Dear design office,

We supply lighting contractors. Their LED street lights keep losing drivers to surges, and we want a surge protective device that an electrician wires into the junction box ahead of the lamp. It must protect the supply phase, the separate control phase and neutral, at 230 V, 50 Hz, with up to 10 A of lamp current running through it. We need 50,000 a year.

It should meet EN 61643-11 as Type 2, at these standard ratings: 5 kA nominal and 10 kA maximum per phase, and a protection level of 1.5 kV. The circuit has a 16 A fuse and up to 6 kA of fault current. No steady current may flow to earth, because many lamps share one residual current device. Its own loss must stay under 2 W.

A worn-out unit must take itself off the mains safely, with an open gap of at least 3 mm. If the supply phase has gone, the lamp must go dark so that somebody reports it. The electrician must see without instruments which phase failed. Only the side where the wires leave is sure to face him. Spent units are replaced whole.

The space is 60 x 35 x 45 mm, wiring apart. The unit may hang from its wires, so keep it under 120 g complete. The wires must reach 200 mm, withstand a sheet-metal edge over the first 70 mm, and go straight into screw or spring terminals for 2.5 mm². Boxes leak, so the unit itself must be IP65, from -20 to 50 °C.

This is a middle-priced product. We have an ordinary electrical accessory maker's shop, with moulding, presswork, machining, board assembly and casting, and the usual outside suppliers of metal, plastic and rubber parts.

Regards,
Purchasing

**Design reasoning**

**What the unit has to survive**

There are three separate duties. Every night it carries up to 10 A of lamp current. In a storm it passes up to 10 kA for some tens of microseconds, which is about 1,400 A²s. At the end of its life a varistor leaks and heats up, and something must then open a live circuit by itself, inside a sealed body.

The last duty shapes the design. Sealing against a leaking box favours a solid body, but a contact that has to move needs air.

**Cutting off the lamp as well as the varistor**

A bought varistor with a built-in thermal cut-out disconnects only its own branch. The lamp would stay lit without protection, and nobody would report it. A cartridge thermal fuse in the supply line would cut the lamp, but it has no rating for 10 kA surges.

So the supply current itself crosses the contact. It enters through a leaf spring, crosses a low-melting solder joint into a copper electrode on the varistor's face, and leaves for the lamp. When the disc overheats, the solder melts and the leaf springs clear, which disconnects varistor and lamp together. The control phase has the same contact without the outgoing lead.

Earth is treated differently. A third varistor would always leak a little, so neutral goes to earth through a 600 V, 20 kA gas discharge tube, which insulates until it strikes.

**Fitting two discs and a cable into the space**

A 14 mm disc has 154 mm² of face against 314 mm² for a 20 mm one, so at the same current density it would carry only half the surge. I take two 20 x 2.5 mm discs rated at 275 V AC and 10 kA.

Laid flat, they crowd out the rest. The allowed 35 mm, less two 2.4 mm walls, a 20 mm disc and two thin inner walls, leaves 8.5 mm beside them. An 8 mm gas tube in that strip would have only 0.25 mm of resin on either side. Stood on edge side by side, they go into an inner box 11.7 mm deep, with the gas tube and the sleeve in front of it.

The housing is 50 x 30 x 36 mm, or 40 mm high with the guards at its corners. A cup that filled the whole allowance would weigh about 60 x 35 x 45 mm x 1.1 g/cm³ = 104 g, and 28 g of leads would take it past 120 g.

**Resin outside, air inside**

I considered a screwed box with a gasket and a cable gland. An M20 gland with a five-hole insert takes roughly 25 mm of the 45 mm height, and the indicators still need their own seals. A cup closed by resin seals five leads and two lamps in one operation. The resin also takes the pull on the leads.

The contacts sit in a dry box within the resin. A carrier plate closes the mouth of a thin inner cover, whose skirt laps it by 2.1 mm with glue all round. A partition gives each phase its own chamber. Over the cover lie 3.5 mm of resin.

Both box parts are glass-filled flame-retardant PBT, since they stand next to a joint that melts at 138 °C. The housing is flame-retardant polycarbonate. The resin is polyurethane, cured below 80 °C to spare the solder joints and the PVC.

**A spring that pulls for years without tearing its solder**

The leaf is beryllium copper, 8 x 0.15 mm. Held over against the electrode, it pulls with about 0.9 N. Over 13 mm² of solder that is 0.07 MPa, which should keep creep low; a long warm test under load must confirm it. Molten solder holds back only about 2 x 0.4 N/m x 15 mm² / 0.3 mm = 0.04 N, so the leaf wins easily.

Stress at the root is 0.9 N x 17 mm / 0.03 mm³ = 510 MPa, which calls for a true spring alloy. Plain copper would yield. The root is moulded into the carrier, so the pull does not rest on the solder in the board.

Tin-bismuth at 138 °C suits the joint. The unit sheds about 0.7 W inside the cup through 88 cm² of surface, a rise of some 8 K at 10 W/m²K. In a 50 °C box the joint is far from melting, while the ordinary solder on the discs outlasts it.

**Copper that carries the surge**

Electrodes and neutral plate are 0.5 mm tinned copper. Their narrowest section is the neutral bridge, 1.8 x 0.5 mm, which warms by about 9 K in a 10 kA surge. The phase neck crosses each disc's rim outward of the middle and the neutral neck inward. That leaves 1.5 + 2.5 = 4 mm over the glazed rim. Necks crossing at the same place would leave 2.5 mm.

**Showing which phase has gone**

Each phase has a red 5 mm LED on the face where the leads leave. A 24.5 mm spacer holds it off the board, and its lens stands 3.1 mm beyond the rim. Once the contact is open, current flows from the incoming lead through two 100 kΩ resistors: 325 V / 200 kΩ = 1.6 mA at the peak. While the contact is closed, a diode from the electrode keeps the LED dark. The standing cost is 230² / 100 kΩ / 2 = 0.26 W a phase.

Above a plain rim the lenses would take every knock, and a broken one could bare live metal. So a guard at each corner stands 4 mm beyond the rim, 0.9 mm further than the lenses. A closed wall of that height would hold water round the lamps when the unit hangs from its leads. The gaps between the guards, 30 and 10 mm wide, let it out down to the rim. Up to 1.7 mm can still lie on the resin of a level unit.

The two lamps look alike, so the guards beside them are marked L for supply and C for control. The letters are 3 mm high and 1.6 mm wide. The cup fits either way round, and moulded letters could end up beside the wrong lamp, so they are stamped after casting.

**Leads that go straight into the terminals**

Five 1.5 mm² leads pass through a soft PVC sleeve that covers the first 83 mm. Each ends in a brass crimp of 2.7 x 1.6 mm, closed on the strands by the lead machine, so nothing has to be prepared on site.

**Making 50,000 a year**

The volume pays for moulds and press tools. Housing, carrier and cover are injection moulded, with 0.5° of draft on their outer walls. The carrier is moulded round both springs, which fixes their angle and seals them. Electrodes and neutral plate are blanked flat in compound dies. Springs are cut from strip and bent at the tip, and the crimps come off a progressive die. The board is etched, with heavy copper. The sleeve is cut from stock tube. Varistors, gas tube, LEDs, spacers and solder preforms are bought.

**Assembly, with the contacts open until late**

1. Solder the surface parts, gas tube and LEDs to the board, then peg and glue on the carrier.
2. Solder discs, electrodes and neutral plate into one stack, push its blades through the carrier, and solder these and the springs' blades to the board.
3. Solder the leads. With the springs still open, both LEDs must light.
4. Spring each tip over and melt its preform. Both LEDs must go dark.
5. Glue the blade slots, fit and glue the cover, and leak-test the box.
6. Slide the sleeve up to its stop.
7. Put a first shot of resin into the cup and press the board down on its ledges. Air leaves by notches and round corners in the board. Fill and cure.
8. Lay the unit in a nest that takes the off-centre sleeve one way round only, and hot-stamp both letters in white foil.

**Check against the brief**

- **Size:** met, 50 x 30 x 40 mm including the guards.
- **Mass:** met, 72 g plus 28 g of leads.
- **Lamp current:** to be tested for temperature rise; the path is sized for 10 A.
- **Loss:** met, about 1.5 W at 10 A against 2 W allowed: 0.52 m of lead x 13.3 mΩ/m x (10 A)² = 0.7 W, the lamp circuits 0.5 W, leaf, electrode and board about 0.1 W, and the rest an allowance for warm copper.
- **Surge ratings and 1.5 kV level:** to be tested. The discs are rated for 10 kA. The other Type 2 tests of EN 61643-11 are open too.
- **16 A fuse and 6 kA fault:** to be tested. The contact opens leakage and load current only; the fuse must clear a short circuit. A 10 kA surge through it brings 1,400 A²s, and a 16 A gG fuse melts by 1,000 A²s. That would darken a sound unit's lamp, so the buyer must be asked what fuse can be fitted.
- **No steady earth current:** met while the gas tube is sound, as only it connects to earth.
- **Open gap of 3 mm:** met, over 3.5 mm with the leaf resting on the cover. That a worn disc opens it in time is to be tested.
- **Lamp dark after a supply trip:** met by the circuit.
- **Failed phase shown:** to be tested. Each phase has its own LED with its letter beside it. Whether letters on a 2.4 mm wall can be read, and C is taken for control, is to be tested. Visibility in daylight at about 0.5 mA mean is to be tested. The control LED lights only while the control phase is live. Neither LED lights behind a blown fuse, so a sign for a shorted disc must be worked out.
- **Leads:** length met. The shortest shows over 220 mm, and the sleeve covers 83 mm. Its wear on a sheet-metal edge and the leads' hold in the resin are to be tested.
- **Terminals:** missed for the tightest round entries. For 2.5 mm² these need only take a 2.4 mm gauge, and the crimp is 2.7 mm wide, so it must be made narrower. Entry and grip are then to be tested.
- **IP65 and -20 to 50 °C:** to be tested.
- **Volume:** the processes suit it, but whether soldering, leak-testing and curing keep pace must be worked out from their cycle times.
- **Price:** not costed.

Some weak spots remain. The dry box depends on a continuous glue line round 0.85 mm walls. The gas tube has no failure indicator, and shorted it would join neutral to earth and disturb the shared residual current device. That stays open until the buyer says whether it needs a cut-out and lamp of its own. A trip is permanent, and nothing inside can be repaired.

One I do not accept untested: the guards keep flat faces off the lenses, but a tool pushed in between them could still break one and bare live metal to an electrician who has to look with the power on. Blows from a tool must be tried before any unit is sold.

design.py (build123d, millimetres) builds the pieces and their assembly, and ends with product, the parts list, where each made piece names the folder of its shop programs. Its other words: bodies: what moves as one, the first standing still; joins: how the copies of a body hold; flexible: thin and springy; stops: copies that meet at the end of a range; cables: drawn only; order: each copy with the way it comes from, and how far; show: about six seconds of the product at work; stands: false if it is held, hung or bolted down; part_of: the larger machine; in_place: wound, tied or threaded where it sits; limbs: a latch, tab or flap that bends as part of its piece; yearly: how many are made in a year; spec: the ratings, loads, sizes and flows of such a product; unit: two parts of one bought reducer or screw; harnesses: wires and cables with their ends, holds and runs, cut to length.

FILE: design.py
"""Potted Type 2 surge arrester for street lights: supply phase, control phase and neutral, 230 V, 10 A."""
from math import atan2, cos, degrees, radians, sin, tan

from build123d import *


# Housing and resin, measured up from the middle of the rim; a guard stands below it at each corner
WIDTH, DEPTH, HEIGHT, WALL, DRAFT = 50, 30, 36, 2.4, 0.5
CORNER_R, INNER_R, TOP_R, RIM_R = 3, 1.5, 1.2, 0.2
RIM_Z = 90.1
GUARD_H, GUARD_L = 4, 10  # beyond the lenses
MARK_W, MARK_H, MARK_T, MARK_R, MARK_DEPTH = 1.6, 3, 0.4, 0.6, 0.2
RESIN_EDGE, RESIN_LEVEL, MENISCUS, MENISCUS_R = 0.7, 1.7, 2.5, 3.5
LEDGE, LEDGE_X, LEDGE_Y = (1.2, 3), 14.5, 11.5  # four seats for the board

# Board; what it carries is measured from its underside
BOARD_Z, BOARD_W, BOARD_D, BOARD_T, BOARD_R = 30, 44.2, 24.2, 1.6, 3
SLOT_W, SPRING_SLOT_W, SLOT_PLAY, WIRE_HOLE = 0.8, 0.5, 0.6, 2.15
VENT_W, VENT_D, VENT_X, VENT_R = 7, 2.2, 9.9, 1  # two notches and the four corners let the air out from behind the board
LARGE_CHIP, SMALL_CHIP = (6, 2.8, 1.3), (2.8, 1.5, 1.3)
CHIPS = {"limiter": (14.6, -3.2, -90, LARGE_CHIP), "shunt": (17, -9.4, 90, SMALL_CHIP), "rectifier": (19.7, -3.8, -90, LARGE_CHIP),
         "bypass": (10.1, 6.6, 0, LARGE_CHIP), "bleeder": (6.3, 9.8, 180, LARGE_CHIP)}  # a fault lamp's resistors and diodes

# Varistor stack, from the back forward
POLE_X, DISC_D, DISC_T, DISC_Z = 10.8, 20, 2.5, -13.5
PLATE_D, PLATE_T, PLATE_R, FEED_HOLE = 17, 0.5, 0.6, 3
NEUTRAL_Y, NEUTRAL_BLADE, PHASE_BLADE, PIN_END = 10, 5, 4, 2.6
NECK_SHIFT = 5  # the phase leaves a disc outward of its middle and neutral inward, so that they cross its rim far apart
BRIDGE_W, BRIDGE_H, BRIDGE_Z = 2 * (POLE_X - NECK_SHIFT) + PHASE_BLADE, 1.8, -1.3  # neutral passes the partition sunk in the carrier
DISC_Y = NEUTRAL_Y - (PLATE_T + DISC_T) / 2
ELECTRODE_Y = DISC_Y - (PLATE_T + DISC_T) / 2
JOINT_W, JOINT_H, JOINT_T, JOINT_Z = 5, 3, 0.3, -19.5
JOINT_Y = ELECTRODE_Y - (PLATE_T + JOINT_T) / 2

# The carrier plugs the mouth of the inner cover, which has a chamber for each pole
BOX_D, BOX_Y, BOX_WALL, GLUE_GAP, GLUE_CHANNEL = 11.7, 6.25, 0.85, 0.1, 0.4
CARRIER_T, COVER_H, RIB_T, SADDLE_L, SADDLE_H = 2.5, 24.8, 1, 12, 2.5
GROOVE_L, GROOVE_H, GROOVE_Y, FUNNEL, FUNNEL_H, SEAT_X, SEAT_D = 7.2, 1.5, 5.4, 0.3, 1, 17.5, 0.5
PEG_D, PEG_H, PEG_X, PEG_Y, PEG_HOLE = 1.4, 1.5, 11.8, 9.6, 1.6

# Disconnect spring: a flat strip with a bent tip, moulded into the carrier and sprung over to the electrode
SPRING_W, SPRING_T, SPRING_R, TIP_L, KEY_HOLE = 8, 0.15, 0.4, 3.4, 1.5
LEAN, HEEL = 15, 23.5
TIP_Y, HEEL_Z, ROOT_Z = JOINT_Y - (JOINT_T + SPRING_T) / 2, JOINT_Z + TIP_L / 2, -CARRIER_T - 2 * SPRING_T
SPRING_Y = TIP_Y - (ROOT_Z - HEEL_Z) * tan(radians(LEAN))
SPRING_LINE = [(SPRING_Y, PIN_END), (SPRING_Y, ROOT_Z), (TIP_Y, HEEL_Z), (TIP_Y, HEEL_Z - TIP_L)]

# Gas tube 8 x 6 with formed leads
TUBE_D, TUBE_L, TUBE_AT, TUBE_Z, TUBE_PITCH, TUBE_WIRE, TUBE_HOLE = 8, 6, (2.5, -5.5), -4.2, 10, 1, 1.2

# Standard 5 mm LED (T-1 3/4)
LED_X, LED_Y, LED_D, LED_H, FLANGE_D, FLANGE_T = 19.4, -9.4, 5, 8.6, 5.8, 1
LEG, LEG_PITCH, LEG_HOLE, SPACER_D, SPACER_L = 0.5, 2.54, 0.9, 5, 24.5

# Soft PVC sleeve 9 x 0.7
SLEEVE_BORE, SLEEVE_D, SLEEVE_AT, SLEEVE_OUT = 9, 10.4, (-5, -5), 83
SLEEVE_IN = 10  # up to a rib on the inner cover

CLAWS, CLAW_W, CLAW_GAP, SPINE_W = 5, 1.2, 0.5, 0.8
CRIMP_T, CRIMP_FLOOR, CURL_R, CURL, STRANDS_D, BARE = 0.4, 1.1, 0.4, 220, 1.4, 0.4
CRIMP_L = CLAWS * CLAW_W + (CLAWS - 1) * CLAW_GAP
GAPS = [k * (CLAW_W + CLAW_GAP) - CLAW_GAP / 2 for k in range(1, CLAWS)]

# Leads, in their order round the sleeve. Net: colour, load in amps, lengths in and out of the resin, lean and roll of the crimp
WIRE_D, RING_R, FIRST_SEAT, LOOP_TURN = 3, 2.75, 186, -42
LEADS = {"CTRL": ("black", 0, (20, 235), 29, 80), "L_OUT": ("white", 10, (27, 237), 29, 0), "L": ("brown", 10, (25, 234), 23, 80),
         "PE": ("green-yellow", 0, (21, 251), 12, 40), "N": ("blue", 0, (19, 241), 34, 0)}
# Each lead's pad, and the heights between which it bends over to it
PADS = {"CTRL": (-10.3, -2), "L_OUT": (9.5, -7.7), "L": (9.3, -1.7), "PE": (-4, -9.5), "N": (-3.3, -2.2)}
FAN_OUT = {"CTRL": (15, 29), "L_OUT": (12, 28), "L": (11, 27.5), "PE": (14.5, 29), "N": (17, 29)}
LOOPS = {
    "CTRL": [(0.5, -1.5, 96), (7, -2, 111.5), (16, -3, 123.5), (28.5, -3.5, 134), (41, -3.5, 138.5), (53, -3.5, 135), (62, -3.5, 124), (71, -3.5, 107), (82.5, -3.5, 90)],
    "L_OUT": [(3.5, -2.5, 95), (10, -2.5, 109.5), (18, -2, 121), (29.5, -1.5, 131), (41, -1, 136), (51, -1, 133), (58.5, -1, 125), (69, -1, 101), (81, -1, 78.5)],
    "L": [(5.5, -0.5, 93.5), (12.5, -0.5, 107.5), (20, -0.5, 118.5), (29.5, -0.5, 126.5), (40.5, -0.5, 130.5), (50, -0.5, 128), (57, -0.5, 118.5), (65.5, -0.5, 92), (76, -0.5, 67)],
    "PE": [(4, 2.5, 95.5), (10.5, 3, 110.5), (19, 3.5, 122), (28, 4, 128), (36, 4, 129), (44, 4, 126.5), (50.5, 4, 120.5), (55, 4, 105), (60, 4, 77), (68, 4, 45.5)],
    "N": [(0.5, 2, 96.5), (7, 1.5, 112), (16, 0.5, 124.5), (28.5, 0, 135), (41, 0, 140), (53, 0, 136.5), (63.5, 0, 125), (74, 0, 106.5), (87.5, 0, 89.5)],
}

SIDES, TRIPS = (1, -1), ("supply trip", "control trip")
POLES, PEGS, LAMPS = ([(side * x, y) for side in SIDES] for x, y in ((POLE_X, 0), (PEG_X, PEG_Y), (LED_X, LED_Y)))
SPRING_SLOTS = [(side * POLE_X, SPRING_Y, SPRING_W + SLOT_PLAY, SPRING_SLOT_W) for side in SIDES]
PHASE_SLOTS = [(side * (POLE_X + NECK_SHIFT), ELECTRODE_Y, PHASE_BLADE + SLOT_PLAY, SLOT_W) for side in SIDES]
NEUTRAL_SLOT, BRIDGE_SLOT = ((0, NEUTRAL_Y, width + SLOT_PLAY, SLOT_W) for width in (NEUTRAL_BLADE, BRIDGE_W))
BOARD_SLOTS, CARRIER_SLOTS = [*SPRING_SLOTS, *PHASE_SLOTS, NEUTRAL_SLOT], [*PHASE_SLOTS, BRIDGE_SLOT]
ON_RIM, ON_BOARD = Pos(0, 0, RIM_Z), Pos(0, 0, RIM_Z + BOARD_Z)
ON_LOOP = ON_RIM * Pos(*SLEEVE_AT) * Rot(0, 0, LOOP_TURN)
UP, DOWN, FROM_EDGE = (Align.CENTER, Align.CENTER, Align.MIN), (Align.CENTER, Align.CENTER, Align.MAX), (Align.CENTER, Align.MIN)


def cup_room():
    with BuildPart() as room:
        with BuildSketch(Plane.XY.offset(-GUARD_H)):
            RectangleRounded(WIDTH - 2 * WALL, DEPTH - 2 * WALL, INNER_R)
        extrude(amount=GUARD_H + HEIGHT - WALL, taper=DRAFT)
        fillet(room.edges().group_by(Axis.Z)[-1], TOP_R / 2)
        with BuildSketch(Plane.XY.offset(BOARD_Z + BOARD_T)), GridLocations(2 * LEDGE_X, 2 * LEDGE_Y, 2, 2):
            Rectangle(*LEDGE)
        extrude(amount=WALL, taper=-DRAFT, mode=Mode.SUBTRACT)
    return room.part


def phase_marks():
    """L for supply and C for control, upright when seen from the leads with the lamps at the top."""
    supply, control = [side * (WIDTH - WALL) / 2 for side in SIDES]
    with BuildSketch(Plane.XY.offset(-GUARD_H)) as marks:
        with Locations((supply, LED_Y)):
            Rectangle(MARK_W, MARK_H)
        with Locations((supply + MARK_T, LED_Y - MARK_T)):
            Rectangle(MARK_W, MARK_H, mode=Mode.SUBTRACT)
        with Locations((control, LED_Y)):
            RectangleRounded(MARK_W, MARK_H, MARK_R)
        with Locations((control + MARK_T, LED_Y)):
            RectangleRounded(MARK_W, MARK_H - 2 * MARK_T, MARK_R - MARK_T, mode=Mode.SUBTRACT)
    return marks.sketch


def make_housing():
    with BuildPart() as housing:
        with BuildSketch(Plane.XY.offset(-GUARD_H)):
            RectangleRounded(WIDTH, DEPTH, CORNER_R)
        extrude(amount=GUARD_H + HEIGHT, taper=DRAFT)
        fillet(housing.edges().group_by(Axis.Z)[-1], TOP_R)
        add(cup_room(), mode=Mode.SUBTRACT)
        fillet(housing.edges().group_by(Axis.Z)[0], RIM_R)
        for drain in ((WIDTH - 2 * GUARD_L, 2 * DEPTH), (2 * WIDTH, DEPTH - 2 * GUARD_L)):  # gaps between the guards let water out
            with BuildSketch():
                Rectangle(*drain)
            extrude(amount=-2 * GUARD_H, taper=-DRAFT, mode=Mode.SUBTRACT)
        extrude(phase_marks(), amount=MARK_DEPTH, mode=Mode.SUBTRACT)
    return housing.part


def slots(places, wider=0):
    with BuildSketch() as sketch:
        for x, y, length, width in places:
            with Locations((x, y)):
                SlotOverall(length + 2 * wider, width + 2 * wider)
    return sketch.sketch


def board_outline():
    with BuildSketch() as outline:
        RectangleRounded(BOARD_W, BOARD_D, BOARD_R)
        with Locations([(side * VENT_X, -BOARD_D / 2) for side in SIDES]):
            RectangleRounded(VENT_W, 2 * VENT_D, VENT_R, mode=Mode.SUBTRACT)
    return outline.sketch


def make_board():
    with BuildPart() as board:
        extrude(board_outline(), amount=BOARD_T)
        extrude(slots(BOARD_SLOTS), amount=BOARD_T, mode=Mode.SUBTRACT)
        with Locations(*PADS.values()):
            Hole(WIRE_HOLE / 2)
        with Locations(LAMPS), GridLocations(0, LEG_PITCH, 1, 2):
            Hole(LEG_HOLE / 2)
        with Locations(TUBE_AT), GridLocations(0, TUBE_PITCH, 1, 2):
            Hole(TUBE_HOLE / 2)
        with Locations(PEGS):
            Hole(PEG_HOLE / 2)
    return board.part


def box_outline(z=0, inset=0):
    with BuildSketch(Plane.XY.offset(z)) as outline, Locations((0, BOX_Y)):
        RectangleRounded(BOARD_W - 2 * inset, BOX_D - 2 * inset, BOARD_R - inset)
    return outline.sketch


def carrier_body():
    floor = Plane.XY.offset(-CARRIER_T)
    with BuildPart() as body:
        with BuildSketch(floor), Locations([(x, DISC_Y) for x, _ in POLES]):  # a saddle for each disc
            Rectangle(SADDLE_L, RIB_T)
        extrude(amount=-SADDLE_H, taper=DRAFT)
        with Locations([(x, DISC_Y, DISC_Z) for x, _ in POLES]):
            Cylinder(DISC_D / 2, DISC_T, rotation=(90, 0, 0), mode=Mode.SUBTRACT)
        with BuildSketch(floor), Locations((0, GROOVE_Y)), GridLocations(BOX_WALL + 2 * GLUE_GAP + RIB_T, 0, 2, 1):  # groove for the partition
            Rectangle(RIB_T, GROOVE_L)
        extrude(amount=-GROOVE_H, taper=2 * DRAFT)
        extrude(box_outline(inset=BOX_WALL + GLUE_GAP), amount=-CARRIER_T, taper=DRAFT)
        extrude(slots(CARRIER_SLOTS), amount=-CARRIER_T, mode=Mode.SUBTRACT)
        funnels = floor * slots(CARRIER_SLOTS, FUNNEL)  # they lead the blades in, and take the glue that seals them
        extrude(funnels, amount=FUNNEL_H, taper=degrees(atan2(FUNNEL, FUNNEL_H)), mode=Mode.SUBTRACT)
        with Locations(PEGS):
            Cylinder(PEG_D / 2, PEG_H, align=UP)
    return body.part


def make_carrier():
    """Moulded round the blades of both springs: that sets their angle and depth, and seals them."""
    body, spring = carrier_body(), make_disconnect_spring()
    with BuildPart() as carrier:
        add(body)
        with Locations(POLES):
            add(spring, mode=Mode.SUBTRACT)
    return carrier.part


def cover_body():
    stop_y, front = SLEEVE_AT[1] + SLEEVE_BORE / 2, BOX_Y - BOX_D / 2 + BOX_WALL / 2
    with BuildPart() as body:
        extrude(box_outline(-GLUE_CHANNEL), amount=GLUE_CHANNEL - COVER_H, taper=DRAFT)
        fillet(body.edges().group_by(Axis.Z)[0], BOX_WALL)
        with BuildSketch(Plane.XY.offset(SLEEVE_IN - BOARD_Z)), Locations((SLEEVE_AT[0], stop_y)):  # stop for the sleeve
            Rectangle(BOX_WALL, front - stop_y, align=FROM_EDGE)
        extrude(amount=BOARD_Z - SLEEVE_IN - GLUE_CHANNEL, taper=-DRAFT)
    return body.part


def make_inner_cover():
    """Its skirt laps the carrier and stops short of the board, which leaves a channel for the glue all round."""
    with BuildPart() as cover:
        add(cover_body())
        extrude(box_outline(-GLUE_CHANNEL, BOX_WALL), amount=GLUE_CHANNEL + BOX_WALL - COVER_H, taper=DRAFT, mode=Mode.SUBTRACT)
        fillet(cover.edges(Select.LAST).group_by(Axis.Z)[0], BOX_WALL / 4)
        with BuildSketch(Plane.XY.offset(-CARRIER_T)), Locations((0, BOX_Y)):
            Rectangle(BOX_WALL, BOX_D - 2 * BOX_WALL)  # partition between the poles, from wall to wall
            with GridLocations(2 * SEAT_X, BOX_D - 2 * BOX_WALL - SEAT_D, 2, 2):  # ribs that stiffen the long walls and seat on the carrier
                Rectangle(BOX_WALL, SEAT_D)
        extrude(amount=CARRIER_T + BOX_WALL - COVER_H, taper=-DRAFT)
    return cover.part


def make_neutral_plate():
    with BuildPart() as plate:
        with BuildSketch(Plane.XZ) as outline:
            with Locations(POLES):
                Circle(PLATE_D / 2)
            with GridLocations(BRIDGE_W - PHASE_BLADE, 0, 2, 1):
                Rectangle(PHASE_BLADE, BRIDGE_Z - DISC_Z, align=FROM_EDGE)
            with Locations((0, BRIDGE_Z - DISC_Z)):
                Rectangle(BRIDGE_W, BRIDGE_H)
                Rectangle(NEUTRAL_BLADE, PIN_END - BRIDGE_Z, align=FROM_EDGE)
            fillet(outline.vertices().filter_by_position(Axis.Y, PLATE_R, PLATE_D), PLATE_R)
            with Locations(POLES):  # solder is fed through these
                Circle(FEED_HOLE / 2, mode=Mode.SUBTRACT)
        extrude(amount=PLATE_T / 2, both=True)
    return plate.part


def make_phase_electrode():
    """It is turned over for the control pole."""
    with BuildPart() as electrode:
        with BuildSketch(Plane.XZ) as outline:
            Circle(PLATE_D / 2)
            with Locations((NECK_SHIFT, 0)):
                Rectangle(PHASE_BLADE, PIN_END - DISC_Z, align=FROM_EDGE)
            fillet(outline.vertices().filter_by_position(Axis.Y, PLATE_R, PLATE_D), PLATE_R)
            Circle(FEED_HOLE / 2, mode=Mode.SUBTRACT)
        extrude(amount=PLATE_T / 2, both=True)
    return electrode.part


def strip(line):
    with BuildPart() as part:
        with BuildSketch(Plane.YZ):
            with BuildLine():
                FilletPolyline(line, radius=SPRING_R + SPRING_T / 2)
            trace(line_width=SPRING_T)
        extrude(amount=SPRING_W / 2, both=True)
    return part.part


def make_disconnect_spring():
    with BuildPart() as spring:
        add(strip(SPRING_LINE))
        with Locations((0, TIP_Y, JOINT_Z)):  # the fusible solder keys into this hole
            Cylinder(KEY_HOLE / 2, 2 * SPRING_T, rotation=(90, 0, 0), mode=Mode.SUBTRACT)
    return spring.part


def make_varistor():
    with BuildPart() as disc:
        Cylinder(DISC_D / 2, DISC_T, rotation=(90, 0, 0))
    return disc.part


def make_fusible_joint():
    with BuildPart() as joint:
        Box(JOINT_W, JOINT_T, JOINT_H)
    return joint.part


def make_gas_tube():
    half = TUBE_PITCH / 2
    with BuildPart() as tube:
        with BuildLine(Plane.YZ) as wire:
            FilletPolyline((-half, PIN_END), (-half, TUBE_Z), (half, TUBE_Z), (half, PIN_END), radius=TUBE_WIRE)
        with BuildSketch(Plane((0, -half, PIN_END))):
            Circle(TUBE_WIRE / 2)
        sweep(path=wire.line)
        with Locations((0, 0, TUBE_Z)):
            Cylinder(TUBE_D / 2, TUBE_L, rotation=(90, 0, 0))
    return tube.part


def make_led():
    with BuildPart() as led:
        with Locations((0, 0, LED_D / 2 - LED_H)):
            Sphere(LED_D / 2, arc_size2=0, align=DOWN)
        Cylinder(LED_D / 2, LED_H - LED_D / 2, align=DOWN)
        Cylinder(FLANGE_D / 2, FLANGE_T, align=DOWN)
        with GridLocations(0, LEG_PITCH, 1, 2):
            Box(LEG, LEG, SPACER_L + PIN_END, align=UP)
    return led.part


def make_led_spacer():
    with BuildPart() as spacer:
        Cylinder(SPACER_D / 2, SPACER_L, align=UP)
        with GridLocations(0, LEG_PITCH, 1, 2):
            Hole(LEG_HOLE / 2)
    return spacer.part


def make_sleeve():
    with BuildPart() as sleeve:
        Cylinder(SLEEVE_D / 2, SLEEVE_OUT + SLEEVE_IN, align=UP)
        Hole(SLEEVE_BORE / 2)
    return sleeve.part


def make_end_crimp():
    """Along z, its claws curled toward -y into the strands."""
    mid = CURL_R + CRIMP_T / 2
    with BuildPart() as crimp:
        with BuildSketch():
            with BuildLine():
                Line((0, mid), (CRIMP_FLOOR / 2, mid))
                JernArc((CRIMP_FLOOR / 2, mid), (1, 0), mid, -CURL)
            trace(line_width=CRIMP_T)
            mirror(about=Plane.YZ)
        extrude(amount=CRIMP_L)
        for z in GAPS:  # all but the spine is cut away between the claws
            with BuildSketch(Plane.XY.offset(z)):
                Circle(WIRE_D)
                Rectangle(SPINE_W, WIRE_D, align=FROM_EDGE, mode=Mode.SUBTRACT)
        extrude(amount=CLAW_GAP / 2, both=True, mode=Mode.SUBTRACT)
    return crimp.part


def seat(net, z):
    """A lead's place in the sleeve."""
    angle = radians(FIRST_SEAT + list(LEADS).index(net) * 360 / len(LEADS))
    return Vector(SLEEVE_AT[0] + RING_R * cos(angle), SLEEVE_AT[1] + RING_R * sin(angle), z)


def fan_out(net):
    """A lead's S-bend in the resin, from the sleeve over to its pad."""
    low, high = FAN_OUT[net]
    start, end = seat(net, low), Vector(*PADS[net], high)
    first = Edge.make_tangent_arc(start, (0, 0, 1), (start + end) / 2)
    return Wire([first, Edge.make_tangent_arc(first @ 1, first % 1, end)])


def cast_in_lead(net):
    bend = fan_out(net)
    with BuildPart() as lead:
        with BuildLine() as path:
            Line(seat(net, SLEEVE_IN), bend @ 0)
            add(bend)
            Line(bend @ 1, (*PADS[net], BOARD_Z))
        with BuildSketch(Plane(seat(net, SLEEVE_IN))):
            Circle(WIRE_D / 2)
        sweep(path=path.line)
    return lead.part


def make_potting():
    """The room in the cup, less all that is cast in; the resin climbs the walls, the sleeve and the lamps a little."""
    room, tube, led, cover, leads = cup_room(), make_gas_tube(), make_led(), cover_body(), [cast_in_lead(net) for net in LEADS]
    on_board, climb = Pos(0, 0, BOARD_Z), RESIN_LEVEL - RESIN_EDGE
    with BuildPart() as resin:
        add(room)
        split(bisect_by=Plane.XY.offset(RESIN_EDGE))
        with BuildSketch(Plane.XY.offset(RESIN_EDGE)):
            RectangleRounded(WIDTH - 2 * (WALL + RIM_R), DEPTH - 2 * (WALL + RIM_R), MENISCUS_R)
        extrude(amount=climb, taper=degrees(atan2(MENISCUS, climb)), mode=Mode.SUBTRACT)
        fillet(resin.edges(Select.LAST).group_by(Axis.Z)[-1], 2 * MENISCUS_R)
        with Locations([(x, y, RESIN_EDGE) for x, y in LAMPS]):
            Cone(LED_D / 2 + RIM_R, LED_D / 2 + MENISCUS, climb, align=UP)
        add(room, mode=Mode.INTERSECT)
        extrude(on_board * board_outline(), amount=BOARD_T, mode=Mode.SUBTRACT)
        extrude(box_outline(BOARD_Z), amount=-GLUE_CHANNEL, mode=Mode.SUBTRACT)
        extrude(on_board * slots(BOARD_SLOTS), amount=PIN_END, mode=Mode.SUBTRACT)
        with Locations(on_board):
            add(cover, mode=Mode.SUBTRACT)
            for x, y, turn, size in CHIPS.values():
                with Locations([Pos(side * x, y, BOARD_T) * Rot(0, 0, turn) for side in SIDES]):
                    Box(*size, align=UP, mode=Mode.SUBTRACT)
            with Locations(TUBE_AT):
                add(tube, mode=Mode.SUBTRACT)
            with Locations([(x, y, -SPACER_L) for x, y in LAMPS]):
                add(led, mode=Mode.SUBTRACT)
                Cylinder(SPACER_D / 2, SPACER_L, align=UP, mode=Mode.SUBTRACT)
        with Locations((*SLEEVE_AT, RESIN_EDGE)):
            Cone(SLEEVE_D / 2 + RIM_R, SLEEVE_D / 2 + MENISCUS / 2, climb, align=UP)
        with Locations(SLEEVE_AT):
            Cylinder(SLEEVE_D / 2, SLEEVE_IN, align=UP, mode=Mode.SUBTRACT)  # resin also rises between the leads in the sleeve
        add(leads, mode=Mode.SUBTRACT)
    return resin.part


def lead_end(net):
    """Where a lead's insulation ends; z points on along its crimp."""
    (across, behind, under), (lean, roll) = LOOPS[net][-1], LEADS[net][-2:]
    return Plane(ON_LOOP * Pos(across, behind, -under) * Rot(0, lean, 0) * Rot(0, 0, roll))


def harness(number, net):
    (colour, amps, (inside, outside), *_), end = LEADS[net], lead_end(net)
    places = [(ON_LOOP * Pos(across, behind, -under)).position for across, behind, under in LOOPS[net]]
    loop = Edge.make_spline([seat(net, RIM_Z - SLEEVE_OUT + WIRE_D), *places], tangents=[Vector(0, 0, -1), end.z_dir], scale=False)
    cast_in, hanging = [list(fan_out(net) @ (1 - k / 8) + (0, 0, RIM_Z)) for k in range(8)], [list(loop @ (k / 36)) for k in range(34)]
    return {"name": f"Lead {net}", "after": "End crimp-5",
            "ends": {"pad": {"board": "Board-1", "ref": f"J{number}", "out": [0, 0, -1]},
                     "tip": {"on": f"End crimp-{number}", "drawn": f"End crimp-{number}", "by": "ferrule",
                             "at": list(end.origin), "out": list(-end.z_dir)}},
            "holds": {"resin": {"by": "Potting-1", "after": "Potting-1", "at": list(seat(net, RIM_Z + SLEEVE_IN + 0.5)), "along": [0, 0, -1]}},
            "runs": [{"via": ["pad", inside, *cast_in, "resin", outside, *hanging, "tip"], "dressed": True}],
            "wires": [[net, "pad.1", "tip.1", f"1.5 mm2 {colour}", amps]]}


def strands(net):
    """The stripped end of a lead, which its crimp grips."""
    end = lead_end(net)  # the strands are pressed flat inside the crimp
    return {"d": STRANDS_D, "finish": "copper", "through": [["unit", list(end.offset(z).origin), list(end.z_dir)] for z in (0, BARE + CRIMP_L)]}


def disconnector(number, name):
    """The leaf is soldered down on its fusible joint."""
    return {"name": name, "of": f"Disconnect spring-{number}",
            "holds_by": [f"Disconnect spring-{number}", f"Fusible joint-{number}"],  # a solder joint that lets go once and for good
            "box": [[-SPRING_W, SPRING_Y - SPRING_T, HEEL_Z - 2 * TIP_L], [SPRING_W, TIP_Y + SPRING_T, ROOT_Z - SPRING_R]],
            "at": [POLES[number - 1][0], SPRING_Y, RIM_Z + BOARD_Z + ROOT_Z], "axis": [1, 0, 0], "range": [-LEAN, 0]}


product = {
    "name": "Potted surge arrester with flying leads",
    "yearly": 50000,
    "pieces": {
        "Housing": {"folder": "housing", "material": "PC V0", "finish": "#c43c34 plastic"},
        "Potting": {"folder": "potting", "material": "cast polyurethane", "finish": "black plastic"},
        "Sleeve": {"folder": "sleeve", "material": "PVC", "finish": "#2e2d33 plastic", "flexible": True},  # plasticised PVC
        "Board": {"folder": "board", "material": "FR4", "finish": "green plastic"},
        "Carrier": {"folder": "carrier", "material": "PBT-GF30 V0", "finish": "dark grey plastic"},
        "Inner cover": {"folder": "inner_cover", "material": "PBT-GF30 V0", "finish": "dark grey plastic"},
        "Neutral plate": {"folder": "neutral_plate", "material": "copper ETP", "finish": "tin"},
        "Phase electrode": {"folder": "phase_electrode", "material": "copper ETP", "finish": "tin"},
        "Disconnect spring": {"folder": "disconnect_spring", "material": "beryllium copper", "finish": "tin", "flexible": True},  # C17410 in spring temper, 50 % IACS
        "End crimp": {"folder": "end_crimp", "material": "brass C260", "finish": "brass"},
        "Varistor": {"bought": "silvered varistor disc 20 x 2.5 with glazed rim, 275 V AC, 10 kA, 1 W", "material": "ceramic ZnO varistor", "finish": "grey", "grams": 4.4},
        "Fusible joint": {"bought": "solder preform Bi58Sn42 5 x 3 x 0.3, melts at 138 C", "material": "tin", "finish": "tin", "grams": 0.04},
        "Gas tube": {"bought": "gas discharge tube 8 x 6, 600 V, 20 kA", "material": "ceramic Al2O3", "finish": "white", "grams": 1.5},
        "LED": {"bought": "high-efficiency red LED 5 mm, 200 mcd at 2 mA, legs 28 mm", "finish": "#6a0a0c plastic", "grams": 0.3},
        "LED spacer": {"bought": "nylon LED spacer 5 x 24.5", "material": "PA6", "finish": "white plastic", "grams": 0.5},
    },
    "bodies": {"unit": []},
    "joins": [
        *[[f"{a}-{n}", b.format(n), "solder"] for n in (1, 2) for a, b in (
            ("Varistor", "Neutral plate-1"), ("Phase electrode", "Varistor-{}"), ("Fusible joint", "Phase electrode-{}"),
            ("Phase electrode", "Board-1"), ("Disconnect spring", "Board-1"), ("LED", "Board-1"))],
        ["Neutral plate-1", "Board-1", "solder"], ["Gas tube-1", "Board-1", "solder"],
        ["Carrier-1", "Disconnect spring-1", "overmould"], ["Carrier-1", "Disconnect spring-2", "overmould"],
        *[["Carrier-1", glued, "glue"] for glued in ("Board-1", "Neutral plate-1", "Phase electrode-1", "Phase electrode-2", "Inner cover-1")],
        *[["Potting-1", wetted, "glue"] for wetted in (
            "Housing-1", "Board-1", "Inner cover-1", "Gas tube-1", "Sleeve-1", "LED spacer-1", "LED spacer-2", "LED-1", "LED-2")],
    ],
    "limbs": [disconnector(number, name) for number, name in enumerate(TRIPS, 1)],
    "stops": [{"joint": name, "at": -LEAN, "between": [name, "Inner cover-1"]} for name in TRIPS],
    "harnesses": [harness(number, net) for number, net in enumerate(LEADS, 1)],
    "cables": [strands(net) for net in LEADS],
    "order": [
        {"put": ["Board-1"]},
        {"put": ["Gas tube-1", "LED spacer-1", "LED spacer-2"], "from": [0, 0, -1], "travel": 30},
        {"put": ["LED-1", "LED-2"], "from": [0, 0, -1], "travel": 35},
        {"group": "disconnectors", "steps": [  # the springs stand relaxed until their joints are made
            {"put": ["Disconnect spring-1", "Disconnect spring-2"]},
            {"put": ["Carrier-1"], "from": [0, 0, 1], "travel": 10}]},
        {"put": ["@disconnectors"], "from": [0, 0, -1], "travel": 10},
        {"group": "stack", "steps": [  # soldered in a fixture that centres the discs and holds the blades
            {"put": ["Neutral plate-1"]},
            {"put": ["Varistor-1", "Varistor-2"], "from": [0, -1, 0], "travel": 10},
            {"put": ["Phase electrode-1", "Phase electrode-2"], "from": [0, -1, 0], "travel": 10}]},
        {"put": ["@stack"], "from": [0, 0, -1], "travel": 30},
        # The leads come cut and crimped, and are the last to be soldered to the board. With the springs still open, both LEDs must light
        {"put": [f"End crimp-{number}" for number, _ in enumerate(LEADS, 1)], "from": [0, 0, 1], "travel": 15},
        # A jig springs each tip over to a stop while its preform melts. Both LEDs must now be dark
        {"put": ["Fusible joint-1", "Fusible joint-2"], "from": [0, 0, -1], "travel": 10},
        # Glue goes into the funnels and the groove; the cover goes on, and a bead in its channel wicks up the lap. The box is then leak-tested
        {"put": ["Inner cover-1"], "from": [0, 0, -1], "travel": 30},
        {"put": ["Sleeve-1"], "from": [0, 0, -1], "travel": 15},  # it is slid along the whole length of the leads
        # The cup already holds a first shot of resin, which wets the back of the board and drives the air out by the vents
        {"put": ["Housing-1"], "from": [0, 0, 1], "travel": 45},
        {"put": ["Potting-1"], "in_place": "poured"},  # both shots cure as one; the phase marks are then stamped on the guards
    ],
    "show": [*[{"move": {name: -LEAN}, "seconds": 1.5} for name in TRIPS], {"light": True, "seconds": 3}],
    "stands": False,
    "part_of": "street light",
    "spec": {"volts": 230, "amps": 10, "hz": 50, "ka": 6, "ip": 65, "watts_lost": 1.5, "grams": 72,  # 6 kA behind an outside fuse of 16 A; the leads add 28 g
             "mates": [[f"End crimp-{number}", "wire end 1.5 mm2"] for number, _ in enumerate(LEADS, 1)]},
}

if __name__ == "__main__":
    varistor, electrode, joint, spring = make_varistor(), make_phase_electrode(), make_fusible_joint(), make_disconnect_spring()
    led, spacer, crimp = make_led(), make_led_spacer(), make_end_crimp()
    assembly = Compound(children=[
        ON_RIM * make_housing(),  # Housing-1
        ON_RIM * make_potting(),  # Potting-1
        ON_RIM * Pos(*SLEEVE_AT, -SLEEVE_OUT) * make_sleeve(),  # Sleeve-1
        ON_BOARD * make_board(),  # Board-1
        ON_BOARD * make_carrier(),  # Carrier-1
        ON_BOARD * make_inner_cover(),  # Inner cover-1
        ON_BOARD * Pos(0, NEUTRAL_Y, DISC_Z) * make_neutral_plate(),  # Neutral plate-1
        *[ON_BOARD * Pos(x, DISC_Y, DISC_Z) * varistor for x, _ in POLES],  # Varistor
        *[ON_BOARD * Pos(x, ELECTRODE_Y, DISC_Z) * Rot(0, 0, 180 * k) * electrode for k, (x, _) in enumerate(POLES)],  # Phase electrode
        *[ON_BOARD * Pos(x, JOINT_Y, JOINT_Z) * joint for x, _ in POLES],  # Fusible joint
        *[ON_BOARD * Pos(x, 0, 0) * spring for x, _ in POLES],  # Disconnect spring
        ON_BOARD * Pos(*TUBE_AT) * make_gas_tube(),  # Gas tube-1
        *[ON_BOARD * Pos(x, y, -SPACER_L) * spacer for x, y in LAMPS],  # LED spacer
        *[ON_BOARD * Pos(x, y, -SPACER_L) * led for x, y in LAMPS],  # LED
        *[lead_end(net).offset(BARE).location * crimp for net in LEADS],  # End crimp
    ])
